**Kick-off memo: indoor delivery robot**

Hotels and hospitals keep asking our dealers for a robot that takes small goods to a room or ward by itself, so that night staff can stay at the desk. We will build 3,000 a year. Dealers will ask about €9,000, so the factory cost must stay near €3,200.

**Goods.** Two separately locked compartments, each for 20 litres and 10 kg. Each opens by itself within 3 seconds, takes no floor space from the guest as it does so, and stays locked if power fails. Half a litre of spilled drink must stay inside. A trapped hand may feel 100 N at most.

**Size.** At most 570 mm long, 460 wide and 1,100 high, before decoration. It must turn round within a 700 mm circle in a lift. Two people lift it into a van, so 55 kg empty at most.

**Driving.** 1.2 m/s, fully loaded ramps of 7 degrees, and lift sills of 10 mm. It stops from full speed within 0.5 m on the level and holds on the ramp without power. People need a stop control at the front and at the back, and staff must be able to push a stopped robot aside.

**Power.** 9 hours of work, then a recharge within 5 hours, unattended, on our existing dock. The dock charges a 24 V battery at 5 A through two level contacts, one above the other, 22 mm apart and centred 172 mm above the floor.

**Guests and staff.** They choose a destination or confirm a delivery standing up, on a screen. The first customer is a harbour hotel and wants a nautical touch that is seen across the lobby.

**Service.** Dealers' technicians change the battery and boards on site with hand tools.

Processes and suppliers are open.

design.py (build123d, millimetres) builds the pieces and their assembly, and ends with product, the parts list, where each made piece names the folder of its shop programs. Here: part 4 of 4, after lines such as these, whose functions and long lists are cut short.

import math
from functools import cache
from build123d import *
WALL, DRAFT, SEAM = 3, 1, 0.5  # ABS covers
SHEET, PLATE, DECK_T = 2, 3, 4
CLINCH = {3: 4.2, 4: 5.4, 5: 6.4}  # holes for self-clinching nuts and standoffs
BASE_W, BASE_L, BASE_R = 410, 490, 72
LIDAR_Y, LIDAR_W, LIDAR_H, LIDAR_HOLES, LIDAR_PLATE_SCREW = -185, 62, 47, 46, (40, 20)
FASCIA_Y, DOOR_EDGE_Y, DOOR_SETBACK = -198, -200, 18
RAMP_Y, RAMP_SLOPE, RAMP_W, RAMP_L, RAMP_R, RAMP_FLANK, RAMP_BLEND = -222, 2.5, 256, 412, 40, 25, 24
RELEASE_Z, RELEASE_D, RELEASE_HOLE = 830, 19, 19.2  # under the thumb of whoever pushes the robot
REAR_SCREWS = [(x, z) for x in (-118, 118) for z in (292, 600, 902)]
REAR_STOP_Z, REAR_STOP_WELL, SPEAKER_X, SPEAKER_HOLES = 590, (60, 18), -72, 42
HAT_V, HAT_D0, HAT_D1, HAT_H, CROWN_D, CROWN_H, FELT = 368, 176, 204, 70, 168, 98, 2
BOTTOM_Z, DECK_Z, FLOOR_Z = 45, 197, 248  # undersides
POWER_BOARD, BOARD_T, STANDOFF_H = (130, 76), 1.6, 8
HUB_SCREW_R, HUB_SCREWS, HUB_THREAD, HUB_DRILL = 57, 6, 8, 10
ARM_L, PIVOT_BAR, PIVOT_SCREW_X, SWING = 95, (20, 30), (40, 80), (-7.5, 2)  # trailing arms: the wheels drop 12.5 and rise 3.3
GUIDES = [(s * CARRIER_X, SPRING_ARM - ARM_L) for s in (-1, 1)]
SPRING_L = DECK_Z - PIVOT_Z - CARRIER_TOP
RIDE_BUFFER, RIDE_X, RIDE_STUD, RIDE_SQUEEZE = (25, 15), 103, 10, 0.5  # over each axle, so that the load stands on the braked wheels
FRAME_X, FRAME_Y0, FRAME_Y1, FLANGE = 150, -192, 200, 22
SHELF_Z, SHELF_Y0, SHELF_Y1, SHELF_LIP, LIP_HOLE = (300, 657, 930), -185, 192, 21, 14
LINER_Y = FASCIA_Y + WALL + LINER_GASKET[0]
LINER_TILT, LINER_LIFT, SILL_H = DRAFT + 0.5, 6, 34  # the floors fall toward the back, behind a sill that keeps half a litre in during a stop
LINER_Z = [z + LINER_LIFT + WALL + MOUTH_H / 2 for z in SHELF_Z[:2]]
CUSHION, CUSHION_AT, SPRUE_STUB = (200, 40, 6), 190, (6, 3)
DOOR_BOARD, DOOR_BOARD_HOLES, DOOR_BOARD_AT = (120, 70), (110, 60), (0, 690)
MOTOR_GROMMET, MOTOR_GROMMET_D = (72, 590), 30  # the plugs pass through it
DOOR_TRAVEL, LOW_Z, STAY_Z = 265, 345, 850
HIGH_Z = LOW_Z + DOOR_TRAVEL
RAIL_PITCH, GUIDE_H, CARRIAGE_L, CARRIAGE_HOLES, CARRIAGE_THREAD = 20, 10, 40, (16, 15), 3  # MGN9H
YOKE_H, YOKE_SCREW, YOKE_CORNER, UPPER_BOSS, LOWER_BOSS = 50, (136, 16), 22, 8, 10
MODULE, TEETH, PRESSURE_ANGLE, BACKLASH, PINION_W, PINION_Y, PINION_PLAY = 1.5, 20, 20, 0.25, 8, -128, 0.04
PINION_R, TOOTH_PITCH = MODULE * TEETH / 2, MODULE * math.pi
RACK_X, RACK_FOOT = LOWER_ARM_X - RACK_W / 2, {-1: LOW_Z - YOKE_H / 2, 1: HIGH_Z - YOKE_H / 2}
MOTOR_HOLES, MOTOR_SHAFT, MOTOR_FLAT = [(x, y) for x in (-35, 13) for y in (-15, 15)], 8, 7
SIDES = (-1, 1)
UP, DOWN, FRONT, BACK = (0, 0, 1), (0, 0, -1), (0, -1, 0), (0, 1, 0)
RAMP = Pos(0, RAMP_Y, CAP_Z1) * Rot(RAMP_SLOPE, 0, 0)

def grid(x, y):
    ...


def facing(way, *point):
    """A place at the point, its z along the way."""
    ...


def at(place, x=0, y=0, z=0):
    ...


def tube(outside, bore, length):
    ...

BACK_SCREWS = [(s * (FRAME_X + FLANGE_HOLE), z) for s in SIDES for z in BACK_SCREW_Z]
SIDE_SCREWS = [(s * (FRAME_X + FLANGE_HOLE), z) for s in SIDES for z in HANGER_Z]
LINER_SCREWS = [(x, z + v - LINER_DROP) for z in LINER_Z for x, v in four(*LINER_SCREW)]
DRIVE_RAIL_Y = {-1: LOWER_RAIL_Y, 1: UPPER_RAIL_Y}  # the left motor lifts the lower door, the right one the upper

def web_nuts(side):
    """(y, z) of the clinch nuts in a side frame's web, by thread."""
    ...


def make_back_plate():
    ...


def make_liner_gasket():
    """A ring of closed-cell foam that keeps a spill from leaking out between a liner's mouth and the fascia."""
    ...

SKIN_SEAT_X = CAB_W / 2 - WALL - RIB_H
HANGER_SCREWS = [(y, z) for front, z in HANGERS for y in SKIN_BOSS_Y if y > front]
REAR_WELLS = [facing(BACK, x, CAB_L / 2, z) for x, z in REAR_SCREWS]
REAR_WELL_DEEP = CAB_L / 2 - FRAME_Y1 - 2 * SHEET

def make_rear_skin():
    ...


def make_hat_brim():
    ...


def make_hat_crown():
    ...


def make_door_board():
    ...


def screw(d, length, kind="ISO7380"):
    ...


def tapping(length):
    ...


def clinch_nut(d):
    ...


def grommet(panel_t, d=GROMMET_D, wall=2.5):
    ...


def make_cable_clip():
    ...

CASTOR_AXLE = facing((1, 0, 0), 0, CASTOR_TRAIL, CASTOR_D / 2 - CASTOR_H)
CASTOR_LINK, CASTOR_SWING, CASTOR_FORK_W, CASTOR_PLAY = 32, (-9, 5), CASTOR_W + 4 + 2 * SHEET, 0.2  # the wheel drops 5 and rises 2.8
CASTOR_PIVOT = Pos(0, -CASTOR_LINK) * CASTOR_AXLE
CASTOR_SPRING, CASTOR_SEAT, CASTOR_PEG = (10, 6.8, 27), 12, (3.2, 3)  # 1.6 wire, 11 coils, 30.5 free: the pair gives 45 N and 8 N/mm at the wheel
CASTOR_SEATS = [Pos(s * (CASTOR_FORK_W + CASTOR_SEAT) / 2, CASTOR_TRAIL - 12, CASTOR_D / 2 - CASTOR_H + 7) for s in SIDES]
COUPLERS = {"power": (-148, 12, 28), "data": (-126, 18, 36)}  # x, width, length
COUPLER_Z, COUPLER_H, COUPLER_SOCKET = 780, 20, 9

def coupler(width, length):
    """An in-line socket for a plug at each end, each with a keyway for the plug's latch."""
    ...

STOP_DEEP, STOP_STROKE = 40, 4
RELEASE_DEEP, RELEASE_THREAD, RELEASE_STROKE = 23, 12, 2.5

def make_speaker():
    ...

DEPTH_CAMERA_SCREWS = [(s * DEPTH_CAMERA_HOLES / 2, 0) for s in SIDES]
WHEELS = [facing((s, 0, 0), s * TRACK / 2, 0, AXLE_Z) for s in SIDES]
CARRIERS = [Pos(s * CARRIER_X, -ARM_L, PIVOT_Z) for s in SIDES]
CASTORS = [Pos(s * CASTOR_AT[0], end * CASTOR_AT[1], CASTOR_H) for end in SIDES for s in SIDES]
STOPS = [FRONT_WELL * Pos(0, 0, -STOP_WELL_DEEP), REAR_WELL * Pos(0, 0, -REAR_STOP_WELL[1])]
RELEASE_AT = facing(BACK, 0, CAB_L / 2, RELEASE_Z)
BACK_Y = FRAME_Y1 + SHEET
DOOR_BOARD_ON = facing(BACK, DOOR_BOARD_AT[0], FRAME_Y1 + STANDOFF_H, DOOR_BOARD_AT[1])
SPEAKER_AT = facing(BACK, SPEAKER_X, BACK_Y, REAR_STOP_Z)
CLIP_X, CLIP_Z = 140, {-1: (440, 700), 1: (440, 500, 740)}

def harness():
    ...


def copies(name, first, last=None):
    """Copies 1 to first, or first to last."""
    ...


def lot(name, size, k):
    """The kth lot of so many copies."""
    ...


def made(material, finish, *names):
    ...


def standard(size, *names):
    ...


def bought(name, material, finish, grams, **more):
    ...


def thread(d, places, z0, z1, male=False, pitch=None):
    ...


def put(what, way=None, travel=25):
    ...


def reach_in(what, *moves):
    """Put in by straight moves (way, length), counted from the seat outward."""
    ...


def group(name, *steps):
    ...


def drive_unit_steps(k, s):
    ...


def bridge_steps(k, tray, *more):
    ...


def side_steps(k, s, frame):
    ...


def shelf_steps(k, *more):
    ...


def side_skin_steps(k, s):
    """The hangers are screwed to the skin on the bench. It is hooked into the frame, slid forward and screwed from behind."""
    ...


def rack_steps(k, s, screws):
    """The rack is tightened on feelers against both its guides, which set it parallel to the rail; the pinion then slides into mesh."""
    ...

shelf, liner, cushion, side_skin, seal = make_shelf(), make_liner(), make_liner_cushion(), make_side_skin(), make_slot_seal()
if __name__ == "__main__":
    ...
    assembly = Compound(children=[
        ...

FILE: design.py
        *[facing((-s, 0, 0), s * (SKIN_SEAT_X - SHEET), y, z) * screw(2.9, 8, "TAPPING") for s in SIDES for y, z in HANGER_SCREWS],  # Hanger screw
        *[facing(BACK, x, BACK_Y, z) * screw(4, 6) for x, z in SIDE_SCREWS],  # Side screw
        *[facing(BACK, 0, FASCIA_Y + WALL, z) * make_liner_gasket() for z in LINER_Z],  # Liner gasket
        *[facing(BACK, 0, LINER_Y, z) * liner for z in LINER_Z],  # Liner
        *[Pos(0, LINER_Y, z + LINER_LIFT) * Rot(DRAFT - LINER_TILT, 0, 0) * Pos(0, CUSHION_AT, -CUSHION[2]) * cushion for z in SHELF_Z[:2]],  # Liner cushion
        facing(FRONT, 0, BACK_Y, 0) * make_back_plate(),  # Back plate-1
        *[facing(BACK, x, BACK_Y, z) * screw(4, 6) for x, z in BACK_SCREWS],  # Back screw
        *[facing(BACK, x, BACK_Y, z) * tapping(9.5) for x, z in LINER_SCREWS],  # Liner screw
        *[facing(FRONT, x, FRAME_Y1, z) * clinch_nut(4) for x, z in REAR_SCREWS],  # Rear nut
        *[DOOR_BOARD_ON * Pos(x, y, -STANDOFF_H) * tube(CLINCH[3], 3, STANDOFF_H) for x, y in grid(*DOOR_BOARD_HOLES)],  # Standoff
        DOOR_BOARD_ON * make_door_board(),  # Door board-1
        facing(BACK, MOTOR_GROMMET[0], FRAME_Y1, MOTOR_GROMMET[1]) * grommet(SHEET, MOTOR_GROMMET_D),  # Back grommet-1
        *[facing(BACK, s * CLIP_X, BACK_Y, z) * make_cable_clip() for s in SIDES for z in CLIP_Z[s]],  # Cable clip
        facing(BACK, COUPLERS["power"][0], BACK_Y, COUPLER_Z) * coupler(*COUPLERS["power"][1:]),  # Power coupler-1
        facing(BACK, COUPLERS["data"][0], BACK_Y, COUPLER_Z) * coupler(*COUPLERS["data"][1:]),  # Data coupler-1
        SPEAKER_AT * make_speaker(),  # Speaker-1
        *[SPEAKER_AT * Pos(x, y, 4) * screw(3, 8) for x, y in grid(SPEAKER_HOLES, SPEAKER_HOLES)],  # Speaker screw
        *[SPEAKER_AT * facing(DOWN, x, y, -SHEET) * clinch_nut(3) for x, y in grid(SPEAKER_HOLES, SPEAKER_HOLES)],  # Speaker nut
        make_rear_skin(),  # Rear skin-1
        *[p * Pos(0, 0, -REAR_WELL_DEEP) * screw(4, 6) for p in REAR_WELLS],  # Rear screw
        RAMP * Pos(0, HAT_V) * make_hat_brim(),  # Hat brim-1
        RAMP * Pos(0, HAT_V, FELT) * make_hat_crown(),  # Hat crown-1
    ])

    WHITE = "#f2f2f0 plastic"
    CASTOR = "spring-loaded swivel castor, top plate 60 x 60, 75 x 25 polyurethane, double ball race, 50 kg, 8 mm travel at 8 N/mm"
    STATOR = "frameless outer-rotor brushless motor stator 96 x 20, 24 V, 5 N m at 5 A, 15 N m peak, Hall sensors"
    BRAKE = "flat spring-applied brake 84 x 17, 4 N m, 24 V, 11 W to lift and 2.5 W to hold"
    RAIL = "profile rail and carriage miniature 9, long, 304 long, 2.55 kN"
    LONG_RAIL = "profile rail and two carriages miniature 9, long, 544 long, 2.55 kN"
    DOOR_MOTOR = "self-locking worm gear motor 5840 with Hall encoder, 24 V 0.6 A, 80 rpm at 0.65 N m"
    STOP = "one-piece emergency stop button 22 mm, 30 mm low head, twist release, 2 NC on an M12 socket, 24 V 2 A"
    RELEASE = "short flush push button 19 mm, spring return, one changeover contact on a socket, 24 V 3 A"
    RING = "crimp ring terminal M3, red, 0.5-1.5 mm2"
    HANDS = ((1, -1, "left"), (2, 1, "right"))
    DOORS = ((1, -1, "lower", (0, DOOR_TRAVEL)), (2, 1, "upper", (-DOOR_TRAVEL, 0)))
    BUTTONS = ((1, "front", BACK), (2, "rear", FRONT))
    LENSES = ["Left light lens-1", "Right light lens-1"]
    REAR_SENSORS = [*copies("Ultrasonic sensor", 2, 3), "Dock receiver-1"]
    CLINCHED = {"Bottom plate-1": copies("Rim nut", 8), "Battery lid-1": copies("Lid nut", 8) + copies("Computer nut", 4), "Electronics tray-2": copies("Power standoff", 4),
                "Cabinet floor-1": copies("Foot nut", 6), "Back plate-1": copies("Rear nut", 6) + copies("Speaker nut", 4) + copies("Standoff", 4),
                **{f"Castor bridge-{k}": lot("Bridge nut", 4, k) + lot("Castor nut", 8, k) for k in (1, 2)}, **{f"Shell bracket-{k}": lot("Bracket nut", 2, k) for k in (1, 2)},
                **{f"Shelf-{k}": lot("Shelf nut", 4, k) + lot("Fascia nut", 2, k) + (copies("Screen computer nut", 2) if k == 3 else []) for k in (1, 2, 3)},
                **{f"{name.title()} frame-1": lot("Web nut", len(web_nuts(s)[3]), k) + lot("Side nut", 3, k) + lot("Back nut", 3, k) + lot("Rack guide nut", 2, k) for k, s, name in HANDS}}

    product = {
        "name": "Indoor delivery robot",
        "yearly": 3000,
        "pieces": {
            **made("ABS", WHITE, "Front shell", "Rear shell", "Collar", "Fascia", "Upper door", "Lower door", "Side skin", "Rear skin", "Top cap"),
            **made("ABS", "light grey plastic", "Liner"),
            **made("ABS", "dark grey plastic", "Base cover"),
            **made("PC", "#d6ecff plastic", "Left light lens", "Right light lens"),
            **made("TPE", "black rubber", "Lower rim", "Port plug"),
            **made("PA6-GF30 V0", "black plastic", "Charging block"),
            **made("sintered steel", "steel", "Pinion"),
            **made("rubber NR", "black rubber", "Tyre", "Stop ring", "Bump tube"),
            **made("rubber EPDM", "black rubber", "Slot seal"),
            **made("foam", "black foam", "Battery pad", "Liner cushion", "Liner gasket", "Screen gasket"),
            **made("felt", "white felt", "Hat brim", "Hat crown"),
            **made("mild steel S235", "black paint", "Bottom plate"),
            **made("structural steel S355", "zinc steel", "Axle clamp", "Castor bridge"),
            **made("steel DC01", "zinc steel", "Shell bracket", "Battery tray", "Battery lid", "Left frame", "Right frame", "Upper yoke", "Lower yoke", "Door stay"),
            **made("steel C45", "blackened steel", "Axle", "Rack", "Pivot bar"),
            **made("stainless steel 303", "stainless steel", "Guide post"),
            **made("spring steel", "blackened steel", "Spring"),
            **made("brass C260", "nickel", "Charging strip"),
            **made("aluminium 5052-H32", "aluminium", "Shelf", "Back plate", "Screen bracket", "Lidar plate", "Shell hook", "Long hanger", "Short hanger"),
            **made("aluminium 6061-T6", "aluminium", "Deck", "Electronics tray", "Base post", "Body post", "Buffer post", "Carrier", "Spacer block"),
            **made("aluminium 6061-T6", "black anodised aluminium", "Cabinet floor"),
            **made("aluminium A380", "aluminium", "Hub", "Hub cover"),
            **made("FR4", "green", "Power board", "Door board", "Light board"),
            # Metric screws are ordered with a nylon locking patch, but for those of the charging terminals. The bearings are the sealed kind.
            **standard("ISO7380 M3x5", "Lower carriage screw"),
            **standard("ISO7380 M3x6", "Board screw", "Computer screw", "Driver screw", "Module screw", "Screen computer screw", "Upper carriage screw"),
            **standard("ISO7380 M3x8", "Strip screw", "Lidar screw", "Buffer screw", "Sensor screw", "Speaker screw", "Depth camera screw"),
            **standard("ISO7380 M3x10", "Hub screw", "Terminal screw"),
            **standard("ISO4762 M3x8", "Rail screw"),
            **standard("ISO4762 M4x6", "Hook screw"),
            **standard("ISO4762 M4x16", "Brake screw"),
            **standard("ISO7380 M4x6", "Shelf screw", "Fascia screw", "Side screw", "Motor screw", "Back screw", "Cover screw", "Rear screw", "Lidar plate screw"),
            **standard("ISO7380 M4x8", "Lid screw", "Lower rack screw", "Upper rack screw", "Arm screw", "Bracket screw", "Rim screw"),
            **standard("ISO7380 M4x10", "Hatch screw"),
            **standard("ISO7380 M4x12", "Rack guide screw"),
            **standard("ISO7380 M5x8", "Bridge screw", "Castor screw", "Foot screw"),
            **standard("ISO7380 M6x12", "Pivot screw"),
            **standard("ISO7380 M6x16", "Post screw", "Guide screw", "Deck screw", "Buffer post screw", "Pivot bar screw"),
            **standard("ISO7380 M6x20", "Clamp screw"),
            **standard("ISO7380 M8x16", "Body screw"),
            **standard("TAPPING 2.9x8", "Hanger screw"),
            **standard("TAPPING 3.5x9.5", "Shell screw", "Light screw", "Door screw", "Cap screw", "Screen screw", "Liner screw"),
            **standard("TAPPING 3.5x16", "Collar screw"),
            **standard("TAPPING 3.5x19", "Fan screw"),
            **standard("ISO7089 M3", "Carriage washer", "Terminal washer"),
            **standard("CLINCH M3", "Computer nut", "Web nut", "Screen computer nut", "Speaker nut"),
            **standard("CLINCH M4", "Lid nut", "Rim nut", "Bracket nut", "Shelf nut", "Fascia nut", "Side nut", "Back nut", "Rack guide nut", "Rear nut"),
            **standard("CLINCH M5", "Bridge nut", "Castor nut", "Foot nut"),
            **standard("STANDOFF M3x8", "Standoff"),
            **standard("STANDOFF M3x12", "Power standoff"),
            **standard("BEARING 6003", "Bearing inner", "Bearing outer"),
            "Stator key": bought("parallel key DIN6885 A 6 x 6 x 14, steel C45", "steel", "steel", 3.6),
            "Rack guide": bought("sintered bronze bush 4 x 8 x 7", "sintered bronze", "bronze", 2),
            "Rim sleeve": bought("brass spacer 6 x 4.3, 3 long", "brass", "brass", 0.35),
            "Terminal sleeve": bought("brass spacer 5 x 3.2, 5 long", "brass", "brass", 0.5),
            "Ring terminal": bought(RING, "copper, tinned", "tin", 0.42),
            "Ring insulation": bought(RING, "PVC", "red plastic", 0.08),
            "Guide bush": bought("flanged plain bush 15 x 17 x 9, flange 23, plastic", "filled pa6 with solid lubricant", "dark grey plastic", 0.93),
            "Pivot washer": bought("large or penny washer M6, 20 x 1.5, zinc steel", "steel", "zinc steel", 3.3),
            "Loom grommet": bought("push-in rubber grommet, bore 15, groove 20 x 4", "rubber", "black rubber", 2),
            "Back grommet": bought("push-in rubber grommet, bore 25, groove 30 x 2", "rubber", "black rubber", 3),
            "Sensor grommet": bought("push-in rubber grommet, bore 6, groove 9 x 2", "rubber", "black rubber", 0.4),
            "Lead sleeve": bought("silicone sleeve 7.4 x 6, 10 long", "silicone", "white rubber", 0.17),
            "Door buffer": bought("rubber buffer 12 x 8 with steel washer, screw hole M3", "rubber", "black rubber", 1),
            "Ride buffer": bought("rubber buffer 25 x 15 with one stud M6 x 10, 70 Shore A, 300 N/mm", "rubber", "black rubber", 16, threads=thread(6, [(0, 0)], 0, RIDE_STUD, True)),
            **{name: bought("self-adhesive cable clip 18 x 12", "PA6", "white plastic", 2) for name in ("Cable clip", "Deck clip")},
            "Castor plate": bought(CASTOR, "zinc steel", "zinc steel", 105),
            "Castor fork": bought(CASTOR, "zinc steel", "zinc steel", 150),
            "Castor link": bought(CASTOR, "zinc steel", "zinc steel", 31),
            "Castor spring": bought(CASTOR, "spring steel", "zinc steel", 5.5),
            "Castor wheel": bought(CASTOR, "PA6", "dark grey plastic", 90),
            "Stator": bought(STATOR, "electrical steel", "steel", 560),
            "Winding": bought(STATOR, "copper", "copper", 260),
            "Magnet ring": bought("frameless outer-rotor brushless motor rotor 108 x 24, 20 magnets", "steel", "nickel", 320),
            "Brake": bought(BRAKE, "steel", "blackened steel", 440),
            "Brake disc": bought(BRAKE, "friction lining", "dark grey", 15),
            "Encoder head": bought("magnetic encoder read head 5 V, 4096 counts", "PBT", "black plastic", 3),
            "Encoder ring": bought("magnetic encoder pole ring 52 x 43.5 x 3", "ferrite", "dark grey", 8),
            "Battery": bought("lithium-ion battery pack 24 V 20 Ah with protection board, thermistor, charge switch and CAN fuel gauge", "PVC", "#2467c4 plastic", 4000),
            "Navigation computer": bought("fanless navigation computer 12 V 12 W with CAN, USB and Ethernet", "aluminium", "dark grey paint", 600),
            "Wheel driver": bought("two-channel brushless servo driver 24 V, 2 x 15 A peak, CAN, with inrush limiter, two-channel safe torque off, reverse limit input and brake output", "aluminium", "black paint", 380),
            "Inertial unit": bought("six-axis inertial unit 5 V, USB", "aluminium", "#d9731a paint", 40),
            "Converter": bought("DC converter 24 V to 12 V 5 A", "aluminium", "aluminium", 130),
            "Contactor": bought("DC contactor 50 A, coil 24 V 3 W", "PBT", "black plastic", 150),
            "Lidar": bought("2D time-of-flight lidar 5 V 2 W, 25 m", "PC", "black plastic", 150, threads=thread(3, grid(LIDAR_HOLES, LIDAR_HOLES), 0, 7)),
            "Depth camera": bought("stereo depth camera module 5 V 2 W, 90 x 60 degrees, USB", "aluminium", "black paint", 30, threads=thread(3, DEPTH_CAMERA_SCREWS, 0, -6)),
            "Ultrasonic sensor": bought("ultrasonic range module 5 V, sender and receiver, 60 degrees, RS485", "PBT", "black plastic", 9),
            "Dock receiver": bought("infrared docking receiver module 5 V, three sectors, RS485", "PC", "black plastic", 4),
            "Safety edge": bought("self-adhesive safety edge 20 x 13, 360 long, normally closed contact chain, 24 V 0.1 A", "rubber EPDM", "black rubber", 75),
            "Power coupler": bought("self-adhesive in-line coupler for two latching two-pole plugs, 12 V 5 A", "PA6", "black plastic", 6),
            "Data coupler": bought("self-adhesive in-line coupler RJ45", "ABS", "light grey plastic", 10),
            "Stop switch": bought(STOP, "PA6", "#7a1c22 plastic", 30, threads=thread(22, [(0, 0)], -0.5, -13, True, 1.5)),
            "Stop button": bought(STOP, "PA6", "#a51e28 plastic", 9),
            "Stop nut": bought("panel nut M22 x 1.5", "PA6", "black plastic", 3, threads=thread(22, [(0, 0)], 0, -5, pitch=1.5)),
            "Release switch": bought(RELEASE, "stainless steel", "stainless steel", 16, threads=thread(RELEASE_D, [(0, 0)], -0.5, -RELEASE_THREAD, True, 1)),
            "Release button": bought(RELEASE, "stainless steel", "stainless steel", 4),
            "Release nut": bought("panel nut M19 x 1", "brass", "nickel", 3.4, threads=thread(RELEASE_D, [(0, 0)], 0, -3, pitch=1)),
            "Main switch": bought("round snap-in rocker switch, hole 23, on-off, 16 A", "PA6", "black plastic", 8),
            "Fan": bought("axial fan 40 x 40 x 10, 24 V 1 W, 11 m3/h", "PBT", "black plastic", 15),
            "Speaker": bought("voice loudspeaker 2 inch, 4 ohm, 3 W", "steel", "black", 140),
            "Screen": bought("10.1 inch touch screen module 12 V 4 W", "glass", "#8fb8ee plastic", 420),
            "Screen computer": bought("screen computer 12 V 6 W with Wi-Fi, 4G and audio amplifier", "aluminium", "dark grey paint", 190),
            "Camera": bought("camera module 5 V, USB", "PC", "black plastic", 5),
            "Aerial": bought("self-adhesive Wi-Fi and 4G aerial", "PC", "black plastic", 3),
            "Rail": bought(RAIL, "steel", "steel", 115),
            "Long rail": bought(LONG_RAIL, "steel", "steel", 205),
            **{name: bought(unit, "steel", "steel", 26, threads=thread(3, grid(*CARRIAGE_HOLES), GUIDE_H, GUIDE_H - CARRIAGE_THREAD)) for name, unit in (("Carriage", RAIL), ("Upper carriage", LONG_RAIL))},
            "Door motor": bought(DOOR_MOTOR, "zinc alloy", "zinc alloy", 390, threads=thread(4, MOTOR_HOLES, 0, -6)),
            "Door motor shaft": bought(DOOR_MOTOR, "steel", "steel", 18),
            "Door sensor": bought("flat inductive proximity sensor 24 V, NPN, 4 mm on all metals", "PBT", "#e0b020 plastic", 4)},
        "bodies": {
            "frame": ["Bottom plate-1"],
            **{f"{name} carrier": [f"{part}-{k}" for part in ("Carrier", "Axle clamp", "Brake", "Axle", "Lead sleeve", "Stator key", "Stator", "Winding", "Encoder head")]
               + lot("Guide bush", 2, k) + lot("Brake screw", 2, k) + lot("Clamp screw", 2, k) + lot("Bearing inner", 2, k) for k, _, name in HANDS},
            **{f"{name} wheel": [f"{part}-{k}" for part in ("Hub", "Hub cover", "Tyre", "Magnet ring", "Encoder ring", "Brake disc")]
               + lot("Hub screw", HUB_SCREWS, k) + lot("Bearing outer", 2, k) for k, _, name in HANDS},
            **{f"castor {part} {k}": [f"Castor {part}-{k}"] for k in range(1, 5) for part in ("link", "wheel")},
            **{f"castor fork {k}": [f"Castor fork-{k}", *lot("Castor spring", 2, k)] for k in range(1, 5)},
            "lower door": ["Lower door-1", "Lower yoke-1", "Rack-1", *copies("Carriage", 2), *copies("Door screw", 4), *copies("Lower carriage screw", 8), *copies("Lower rack screw", 2),
                           *copies("Carriage washer", 8)],
            "upper door": ["Upper door-1", "Upper yoke-1", "Rack-2", *copies("Upper carriage", 4), *copies("Door screw", 5, 12), *copies("Upper carriage screw", 16), *copies("Upper rack screw", 2),
                           *copies("Door stay", 2), *copies("Arm screw", 8), *copies("Spacer block", 4)],
            **{f"{name} pinion": [f"Pinion-{k}", f"Door motor shaft-{k}"] for k, _, name, _ in DOORS},
            **{f"{name} stop": [f"Stop button-{k}"] for k, name, _ in BUTTONS},
            "brake release": ["Release button-1"]},
        "joins": [
            *[[f"{a}-{k}", f"{b}-{k}", how] for k in (1, 2) for a, b, how in (
                ("Tyre", "Hub", "glue"), ("Magnet ring", "Hub", "glue"), ("Stator", "Axle", "press"), ("Encoder head", "Stator", "glue"), ("Encoder ring", "Hub cover", "glue"),
                ("Lead sleeve", "Axle", "press"), ("Pinion", "Door motor shaft", "glue"), ("Liner cushion", "Liner", "glue"))],
            *[[ring, f"{seat}-{k}", "press"] for k in (1, 2) for ring, seat in zip(lot("Bearing outer", 2, k), ("Hub cover", "Hub"))],
            *[[one, f"Carrier-{k}", "press"] for k in (1, 2) for one in lot("Guide bush", 2, k)],
            *[[f"{part}-{k}", f"Guide post-{k}", "press"] for k in (1, 2) for part in ("Bump tube", "Stop ring")],  # stretched on by hand
            *[[one, sheet, "press"] for sheet, nuts in CLINCHED.items() for one in nuts],  # the sheet flows into their undercut shanks
            *[[one, shell, "glue"] for k, shell in enumerate(("Front shell-1", "Rear shell-1"), 1) for one in lot("Shell hook", 2, k)],
            *[[one, "Back plate-1", "glue"] for one in copies("Cable clip", 5) + ["Power coupler-1", "Data coupler-1"]],
            *[[one, "Deck-1", "glue"] for one in copies("Deck clip", 8)],
            *[[one, "Front shell-1", "glue"] for one in LENSES + ["Ultrasonic sensor-1"]],
            *[[one, "Rear shell-1", "glue"] for one in REAR_SENSORS + ["Safety edge-1"]],
            *[[one, "Fascia-1", "glue"] for one in copies("Slot seal", 2) + copies("Liner gasket", 2)],
            *[[one, "Top cap-1", "glue"] for one in copies("Aerial", 2) + ["Camera-1", "Screen gasket-1", "Hat brim-1"]],
            ["Battery pad-1", "Battery lid-1", "glue"], ["Main switch-1", "Rear shell-1", "snap"], ["Hat crown-1", "Hat brim-1", "sew"]],  # the hat is a site's own cloth cap
        "joints": [
            *[{"name": f"{name} suspension", "type": "hinge", "on": "frame", "moves": f"{name} carrier", "at": at(CARRIERS[k - 1]), "axis": [1, 0, 0],
               "range": SWING} for k, _, name in HANDS],  # a wheel drops only where the floor falls away
            *[{"name": f"{name} wheel", "type": "hinge", "on": f"{name} carrier", "moves": f"{name} wheel", "at": at(WHEELS[k - 1]), "axis": [1, 0, 0]} for k, _, name in HANDS],
            *[{"name": f"castor swivel {k}", "type": "hinge", "on": "frame", "moves": f"castor fork {k}", "at": at(p), "axis": UP} for k, p in enumerate(CASTORS, 1)],
            *[{"name": f"castor link {k}", "type": "hinge", "on": f"castor fork {k}", "moves": f"castor link {k}", "at": at(p * CASTOR_PIVOT), "axis": [1, 0, 0], "range": CASTOR_SWING}
              for k, p in enumerate(CASTORS, 1)],
            *[{"name": f"castor wheel {k}", "type": "hinge", "on": f"castor link {k}", "moves": f"castor wheel {k}", "at": at(p * CASTOR_AXLE), "axis": [1, 0, 0]}
              for k, p in enumerate(CASTORS, 1)],
            *[{"name": f"{name} door", "type": "slide", "on": "frame", "moves": f"{name} door", "at": [s * RACK_X, DRIVE_RAIL_Y[s], RACK_FOOT[s] + YOKE_H / 2], "axis": UP, "range": span}
              for _, s, name, span in DOORS],
            *[{"name": f"{name} pinion", "type": "hinge", "on": "frame", "moves": f"{name} pinion", "at": [s * RACK_X, PINION_Y, HIGH_Z], "axis": [s, 0, 0]} for _, s, name, _ in DOORS],
            {"name": "brake release", "type": "slide", "on": "frame", "moves": "brake release", "at": at(RELEASE_AT), "axis": FRONT, "range": [0, RELEASE_STROKE]},  # sprung inside the switch
            *[{"name": f"{name} stop", "type": "slide", "on": "frame", "moves": f"{name} stop", "at": at(STOPS[k - 1]), "axis": way, "range": [0, STOP_STROKE],
               "holds_by": [f"Stop switch-{k}", f"Stop button-{k}"]} for k, name, way in BUTTONS]],  # latched inside the switch, and let go by a twist
        "stops": [
            *[{"joint": f"{name} suspension", "at": end, "between": [f"Carrier-{k}", f"{stop}-{k}"]} for k, _, name in HANDS for end, stop in zip(SWING, ("Stop ring", "Bump tube"))],
            *[{"joint": f"castor link {k}", "at": end, "between": [f"Castor link-{k}", f"Castor fork-{k}"]} for k in range(1, 5) for end in CASTOR_SWING],
            *[{"joint": "brake release", "at": end, "between": ["Release button-1", "Release switch-1"]} for end in (0, RELEASE_STROKE)],
            *[{"joint": "lower door", "at": end, "between": ["Carriage-1", f"Door buffer-{k}"]} for k, end in ((1, 0), (2, DOOR_TRAVEL))],
            *[{"joint": "upper door", "at": end, "between": [f"Upper carriage-{k}", f"Door buffer-{k}"]} for k, end in ((3, -DOOR_TRAVEL), (4, 0))],
            *[{"joint": f"{name} stop", "at": end, "between": [f"Stop button-{k}", f"Stop switch-{k}"]} for k, name, _ in BUTTONS for end in (0, STOP_STROKE)]],
        "couples": [{"follows": f"{name} pinion", "drive": f"{name} door", "ratio": math.degrees(1 / PINION_R), "between": [f"Pinion-{k}", f"Rack-{k}"]} for k, _, name, _ in DOORS],
        # After a lean of 1 degree the castors on that side meet their stops, and the whole weight steadies the robot; the arms' springs are too weak to lift it over.
        "springs": [*[{"copy": f"Spring-{k}", "from": ["left carrier" if x < 0 else "right carrier", [x, y, DECK_Z - SPRING_L]], "to": ["frame", [x, y, DECK_Z]]}
                      for k, (x, y) in enumerate(GUIDES, 1)],
                    *[{"copy": one, "from": [f"castor link {k}", at(p * seat)], "to": [f"castor fork {k}", at(p * seat, z=CASTOR_SPRING[2])]}
                      for k, p in enumerate(CASTORS, 1) for one, seat in zip(lot("Castor spring", 2, k), CASTOR_SEATS)]],
        "rolls": {"along": FRONT, "wheels": [[f"{name} wheel", f"Tyre-{k}"] for k, _, name in HANDS] + [[f"castor wheel {k}", f"Castor wheel-{k}"] for k in range(1, 5)]},
        # Driving forward, an arm's torque presses a dropped wheel down; so the robot turns on the spot and takes sills forward, at 0.4 m/s.
        # Without current the brakes hold 4 N m each; that slope asks 2.8, and a friction of 0.3 with the load aboard. On a slope the inertial unit halves the speed.
        # Doors: 0.65 N m at 80 rpm on a 15 mm pitch radius; the peak is the door board's limit of 0.74 A. A rise of current turns a door back.
        # A door's brake is its self-locking worm
        "drives": [*[{"joint": f"{name} wheel", "by": [f"Stator-{k}", f"Magnet ring-{k}"], "rated": 5, "peak": 15, "speed": 984, "brake": True} for k, _, name in HANDS],
                   *[{"joint": f"{name} door", "by": [f"Door motor-{k}", f"Door motor shaft-{k}"], "rated": 40, "peak": 55, "speed": 125, "brake": True} for k, _, name, _ in DOORS]],
        "tools": [{"on": f"Liner-{k}", "at": [0, 0, z], "payload_kg": 10} for k, z in enumerate(LINER_Z, 1)],
        "carries": [{"on": [one], "newtons": 98} for one in copies("Liner", 2)],

        # Supply rails
        #   VBUS   24 V 30 A peak  battery, 30 A fuse, 4 mm2 cores; charged from the strips at 5 A through a diode; feeds the wheel driver, set to draw 24 A at most, through the contactor
        #   +24V   24 V 6 A        VBUS, 7.5 A fuse, main switch; feeds the converter and the next three rails, each through a resettable fuse of its rating
        #   AUX    24 V 0.5 A      light boards and fan
        #   DOORS  24 V 2 A        door board: its logic, its sensors behind 0.1 A, and its bridges behind a relay
        #   LOOP   24 V 1.5 A      through both stop buttons in series to the brake release. Their second contacts cut the return of the next two rails
        #   SAFE   24 V 0.2 A      LOOP, with the release let go: the contactor's coil, the driver's safe torque off, the door relay and, through the safety edge, the driver's reverse limit
        #   BRAKE  24 V 1 A        the driver's brake output; or LOOP, for as long as the release is held, so that the robot can be moved by hand
        #   +12V   12 V 5 A        converter; feeds both computers, which stay on at a stop
        #   +5V    5 V             the computers' ports (lidar, cameras, ultrasonic sensors, dock receiver, inertial unit), the wheel driver (encoders), the door board (controller, motor encoders)
        # A stop button takes the wheels' torque away and drops the brakes at once. The door relay follows half a second later, in which a moving door backs off 35 mm.
        # Letting go of the release, either stop button or the main switch drops the brakes of a pushed robot; it drives again only after a word at the screen.
        # It reverses only to dock, at 0.1 m/s, steered by the dock receiver and watched by the rear ultrasonic sensors. A touch on the safety edge stops it, and it can still drive off forward.
        # Drivers, inputs and their cables
        #   hub motors, Hall sensors, encoders: wheel driver, one 6 mm lead through each hollow axle; CAN to the navigation computer
        #   door motors: two bridges with current shunts on the door board, 4 mm leads; four end sensors: its inputs, 2 mm leads; serial to the screen computer
        #   lidar, front ultrasonic sensor, inertial unit, depth camera (drops and low things from 0.4 m ahead, and overhangs): navigation computer; Ethernet up the left loom to the screen computer
        #   rear ultrasonic sensors: 2.5 mm leads to the dock receiver, and with it on one RS485 lead to the navigation computer
        #   battery's current, temperature, state of charge and charge switch: CAN to the navigation computer
        #   screen, camera, speaker, aerials: screen computer
        #   brakes, the driver's safety inputs and brake output, stop buttons, brake release, safety edge, main switch, contactor, lights, fan: their plugs on the power board
        "cables": harness(),
        # Service, on a stand: battery, wheels and castors come out below. Behind the base shells lie the lidar, fuses, driver and navigation computer, behind the rear skin the door board.
        # Loops let the front shell slide right off, 260 mm, and battery, rear shell, rear skin and cap stand 150 mm off, while they are plugged in.
        # Rear stop, brake release and speaker are plugged in at their own ends. Behind the rear skin, three screws free each side skin and lay the door drives open.
        # With the loom parted at the couplers and the door board, and lifted from its clips, the back plate draws out with both liners, which frees locked-in goods and opens the way to the cap's screws.
        # Leads are laid and plugged in as their ends arrive, before the cover over them goes on; the steps leave them out
        "order": [
            *[step for k, s, _ in HANDS for step in drive_unit_steps(k, s)],
            group("drives", put("Pivot bar-1"), *[put(what, (s, 0, 0), 80) for k, s, _ in HANDS for what in (f"@drive {k}", f"Pivot washer-{k}", f"Pivot screw-{k}")]),
            group("power tray", put("Electronics tray-2"), put(copies("Power standoff", 4), DOWN)),
            bridge_steps(1, "Electronics tray-1", put(["Wheel driver-1", "Inertial unit-1"], UP, 110), put(copies("Driver screw", 4) + copies("Module screw", 2), UP, 110)),
            bridge_steps(2, "@power tray", put(["Converter-1", "Contactor-1"], UP, 110), put("Power board-1", UP, 110),
                         put(copies("Board screw", 4) + copies("Module screw", 3, 6), UP, 110)),
            group("battery", put("Battery tray-1"), put("Battery-1", UP, 50)),
            group("lid", put("Battery lid-1"), put(copies("Lid nut", 8), UP, 110), put(["Battery pad-1"] + copies("Computer nut", 4), DOWN, 110), put("Navigation computer-1", UP), put(copies("Computer screw", 4), UP, 50)),
            group("lidar", put("Lidar plate-1"), put("Lidar-1", UP), put(copies("Lidar screw", 4), DOWN)),
            *[group(f"bracket {k}", put(f"Shell bracket-{k}"), put(lot("Bracket nut", 2, k), UP, 90)) for k in (1, 2)],
            group("deck", put("Deck-1"), put(copies("Body post", 4), UP), put(copies("Deck clip", 8) + copies("Hook screw", 4) + copies("Body screw", 4), DOWN), put(copies("Loom grommet", 2), UP, 60),
                  put("@lidar", DOWN, 70), put(copies("Lidar plate screw", 4), DOWN),
                  put(copies("Buffer post", 2), DOWN), put(copies("Buffer post screw", 2), UP, 70), put(copies("Ride buffer", 2), DOWN)),
            group("front shell", put("Front shell-1"), put(LENSES + lot("Shell hook", 2, 1) + ["Ultrasonic sensor-1"], BACK, 260), put("@bracket 1", BACK, 260),
                  put(copies("Light board", 2), BACK, 260),
                  put(copies("Light screw", 4) + copies("Shell screw", 4), BACK, 260), put(["Stop switch-1", "Stop button-1"], FRONT, 80), put("Stop nut-1", BACK, 260),
                  put("Port plug-1", FRONT)),
            group("rear shell", put("Rear shell-1"), put(["Fan-1"] + lot("Shell hook", 2, 2) + REAR_SENSORS, FRONT, 260), put("@bracket 2", FRONT, 260),
                  put(["Charging block-1", "Main switch-1", "Safety edge-1"], BACK, 60), put(copies("Charging strip", 2), BACK),
                  put(copies("Terminal sleeve", 2), FRONT, 260), put(copies("Terminal washer", 2), FRONT, 260),
                  put(copies("Ring terminal", 2) + copies("Ring insulation", 2), FRONT, 260), put(copies("Terminal screw", 2), FRONT, 260),
                  put(copies("Fan screw", 4) + copies("Shell screw", 5, 8) + copies("Strip screw", 2), FRONT, 260)),
            group("collar", put("Cabinet floor-1"), put(copies("Foot nut", 6), DOWN), put(copies("Loom grommet", 3, 4), UP), put("Depth camera-1", DOWN),
                  put(copies("Depth camera screw", 2), UP), put("Collar-1", UP, 40), put(copies("Collar screw", 4), DOWN)),
            side_steps(1, -1, "Left frame"),
            side_steps(2, 1, "Right frame"),
            group("fascia", put("Fascia-1"), put(copies("Slot seal", 2) + copies("Liner gasket", 2), BACK)),
            shelf_steps(1), shelf_steps(2), shelf_steps(3, put(copies("Screen computer nut", 2), DOWN)),
            group("cabinet", put("@left frame"), *[put(f"@shelf {k}", (1, 0, 0), 60) for k in (1, 2, 3)],
                  put("@right frame", (1, 0, 0), 60), put(copies("Sensor grommet", 2), (1, 0, 0), 40),
                  *[put(lot("Shelf screw", 6, k), (s, 0, 0), 50) for k, s, _ in HANDS],
                  put("@fascia", FRONT, 70), put(copies("Fascia screw", 6), FRONT)),
            group("lower door", put("Lower door-1"), put("Lower yoke-1", BACK), put(copies("Door screw", 4), BACK, 70)),
            group("upper door", put("Upper door-1"), put(["Upper yoke-1", *copies("Door stay", 2)], BACK, 40), put(copies("Door screw", 5, 12), BACK, 190)),
            group("cap", put("Top cap-1"), put(["Screen gasket-1", "Camera-1"] + copies("Aerial", 2), DOWN, 50), put("Screen-1", DOWN, 50), put("Screen bracket-1", DOWN, 50),
                  put(copies("Screen screw", 4), at(Rot(RAMP_SLOPE, 0, 0), z=-1), 50)),
            group("back", put("Back plate-1"), put(CLINCHED["Back plate-1"], FRONT), put(["Door board-1", "Speaker-1", "Back grommet-1", "Power coupler-1", "Data coupler-1"] + copies("Cable clip", 5), BACK, 50),
                  put(copies("Board screw", 5, 8) + copies("Speaker screw", 4), BACK, 40)),
            group("rear skin", put("Rear skin-1"), put(["Stop switch-2", "Stop button-2"], BACK, 80), put("Stop nut-2", FRONT, 60),
                  put(["Release switch-1", "Release button-1"], BACK, 40), put("Release nut-1", FRONT, 60)),
            group("hat", put("Hat brim-1"), put("Hat crown-1", UP, 90)),
            put("Bottom plate-1"), put(copies("Rim nut", 8), UP), put(copies("Guide post", 2), UP), put(copies("Guide screw", 2), DOWN), put(copies("Stop ring", 2), UP, 160),
            put("@drives", UP, 210), put(copies("Pivot bar screw", 4), DOWN, 60), put(copies("Bump tube", 2), UP, 130), put(copies("Spring", 2), UP, 130),
            put("@lid", UP, 160), put(copies("Lid screw", 4), DOWN, 60),
            put("@bridge 1", UP, 210), put("@bridge 2", UP, 210), put(copies("Bridge screw", 8), DOWN, 60),
            put("@deck", UP, 130), put(copies("Deck screw", 6), UP, 70),  # with the wheels hanging, the springs hold the deck 30 mm off; 130 N press it home
            put("Base cover-1", UP, 60), put(copies("Cover screw", 4), UP, 60),
            put("@battery", DOWN, 160), put(copies("Hatch screw", 4), DOWN, 60),
            put("@front shell", FRONT, 260), put("@rear shell", BACK, 260), put(copies("Bracket screw", 4), DOWN, 60),
            put("Lower rim-1", DOWN, 60), put("Lower rim-2", DOWN, 60), put(copies("Rim sleeve", 8), DOWN, 60), put(copies("Rim screw", 8), DOWN, 60),
            put("@collar", UP), put(copies("Body screw", 5, 8), UP, 50),
            put("@cabinet", UP, 40), *[reach_in(lot("Foot screw", 3, k), (UP, 40), ((s, 0, 0), 80)) for k, s, _ in HANDS],
            put("@lower door", FRONT, 100), *[put(lot(name, 4, k), (s, 0, 0), 60) for k, s, _ in HANDS for name in ("Carriage washer", "Lower carriage screw")],
            *rack_steps(1, -1, "Lower rack screw"), *rack_steps(2, 1, "Upper rack screw"),
            put("@upper door", FRONT, 200), *[put(lot("Arm screw", 4, k), (s, 0, 0), 60) for k, s, _ in HANDS],
            put("Screen computer-1", UP), put(copies("Screen computer screw", 2), UP, 40), put("@cap", UP, 40), reach_in(copies("Cap screw", 4), (DOWN, 40), (BACK, 420)),
            *[step for k, s, _ in HANDS for step in side_skin_steps(k, s)],
            *[step for k in (1, 2) for step in (group(f"liner {k}", put(f"Liner-{k}"), put(f"Liner cushion-{k}", DOWN)), put(f"@liner {k}", BACK, 460))],
            put("@back", BACK, 90), put(copies("Back screw", 6) + copies("Liner screw", 8), BACK, 60),
            put("@rear skin", BACK, 90), put(copies("Rear screw", 6), BACK, 60), put("@hat", UP)],
        "show": [{"move": {"roll": 500}, "seconds": 1.6}, {"light": True, "seconds": 0.3},
                 {"move": {"upper door": -DOOR_TRAVEL}, "seconds": 2.2}, {"move": {"upper door": 0}, "seconds": 2.2},
                 {"move": {"lower door": DOOR_TRAVEL}, "seconds": 2.2}, {"move": {"lower door": 0}, "seconds": 2.2}],
        "spec": {"grams": 43000, "size": [BASE_L, 420, None], "volts": 24, "watts": 47, "run_hours": 9},
    }
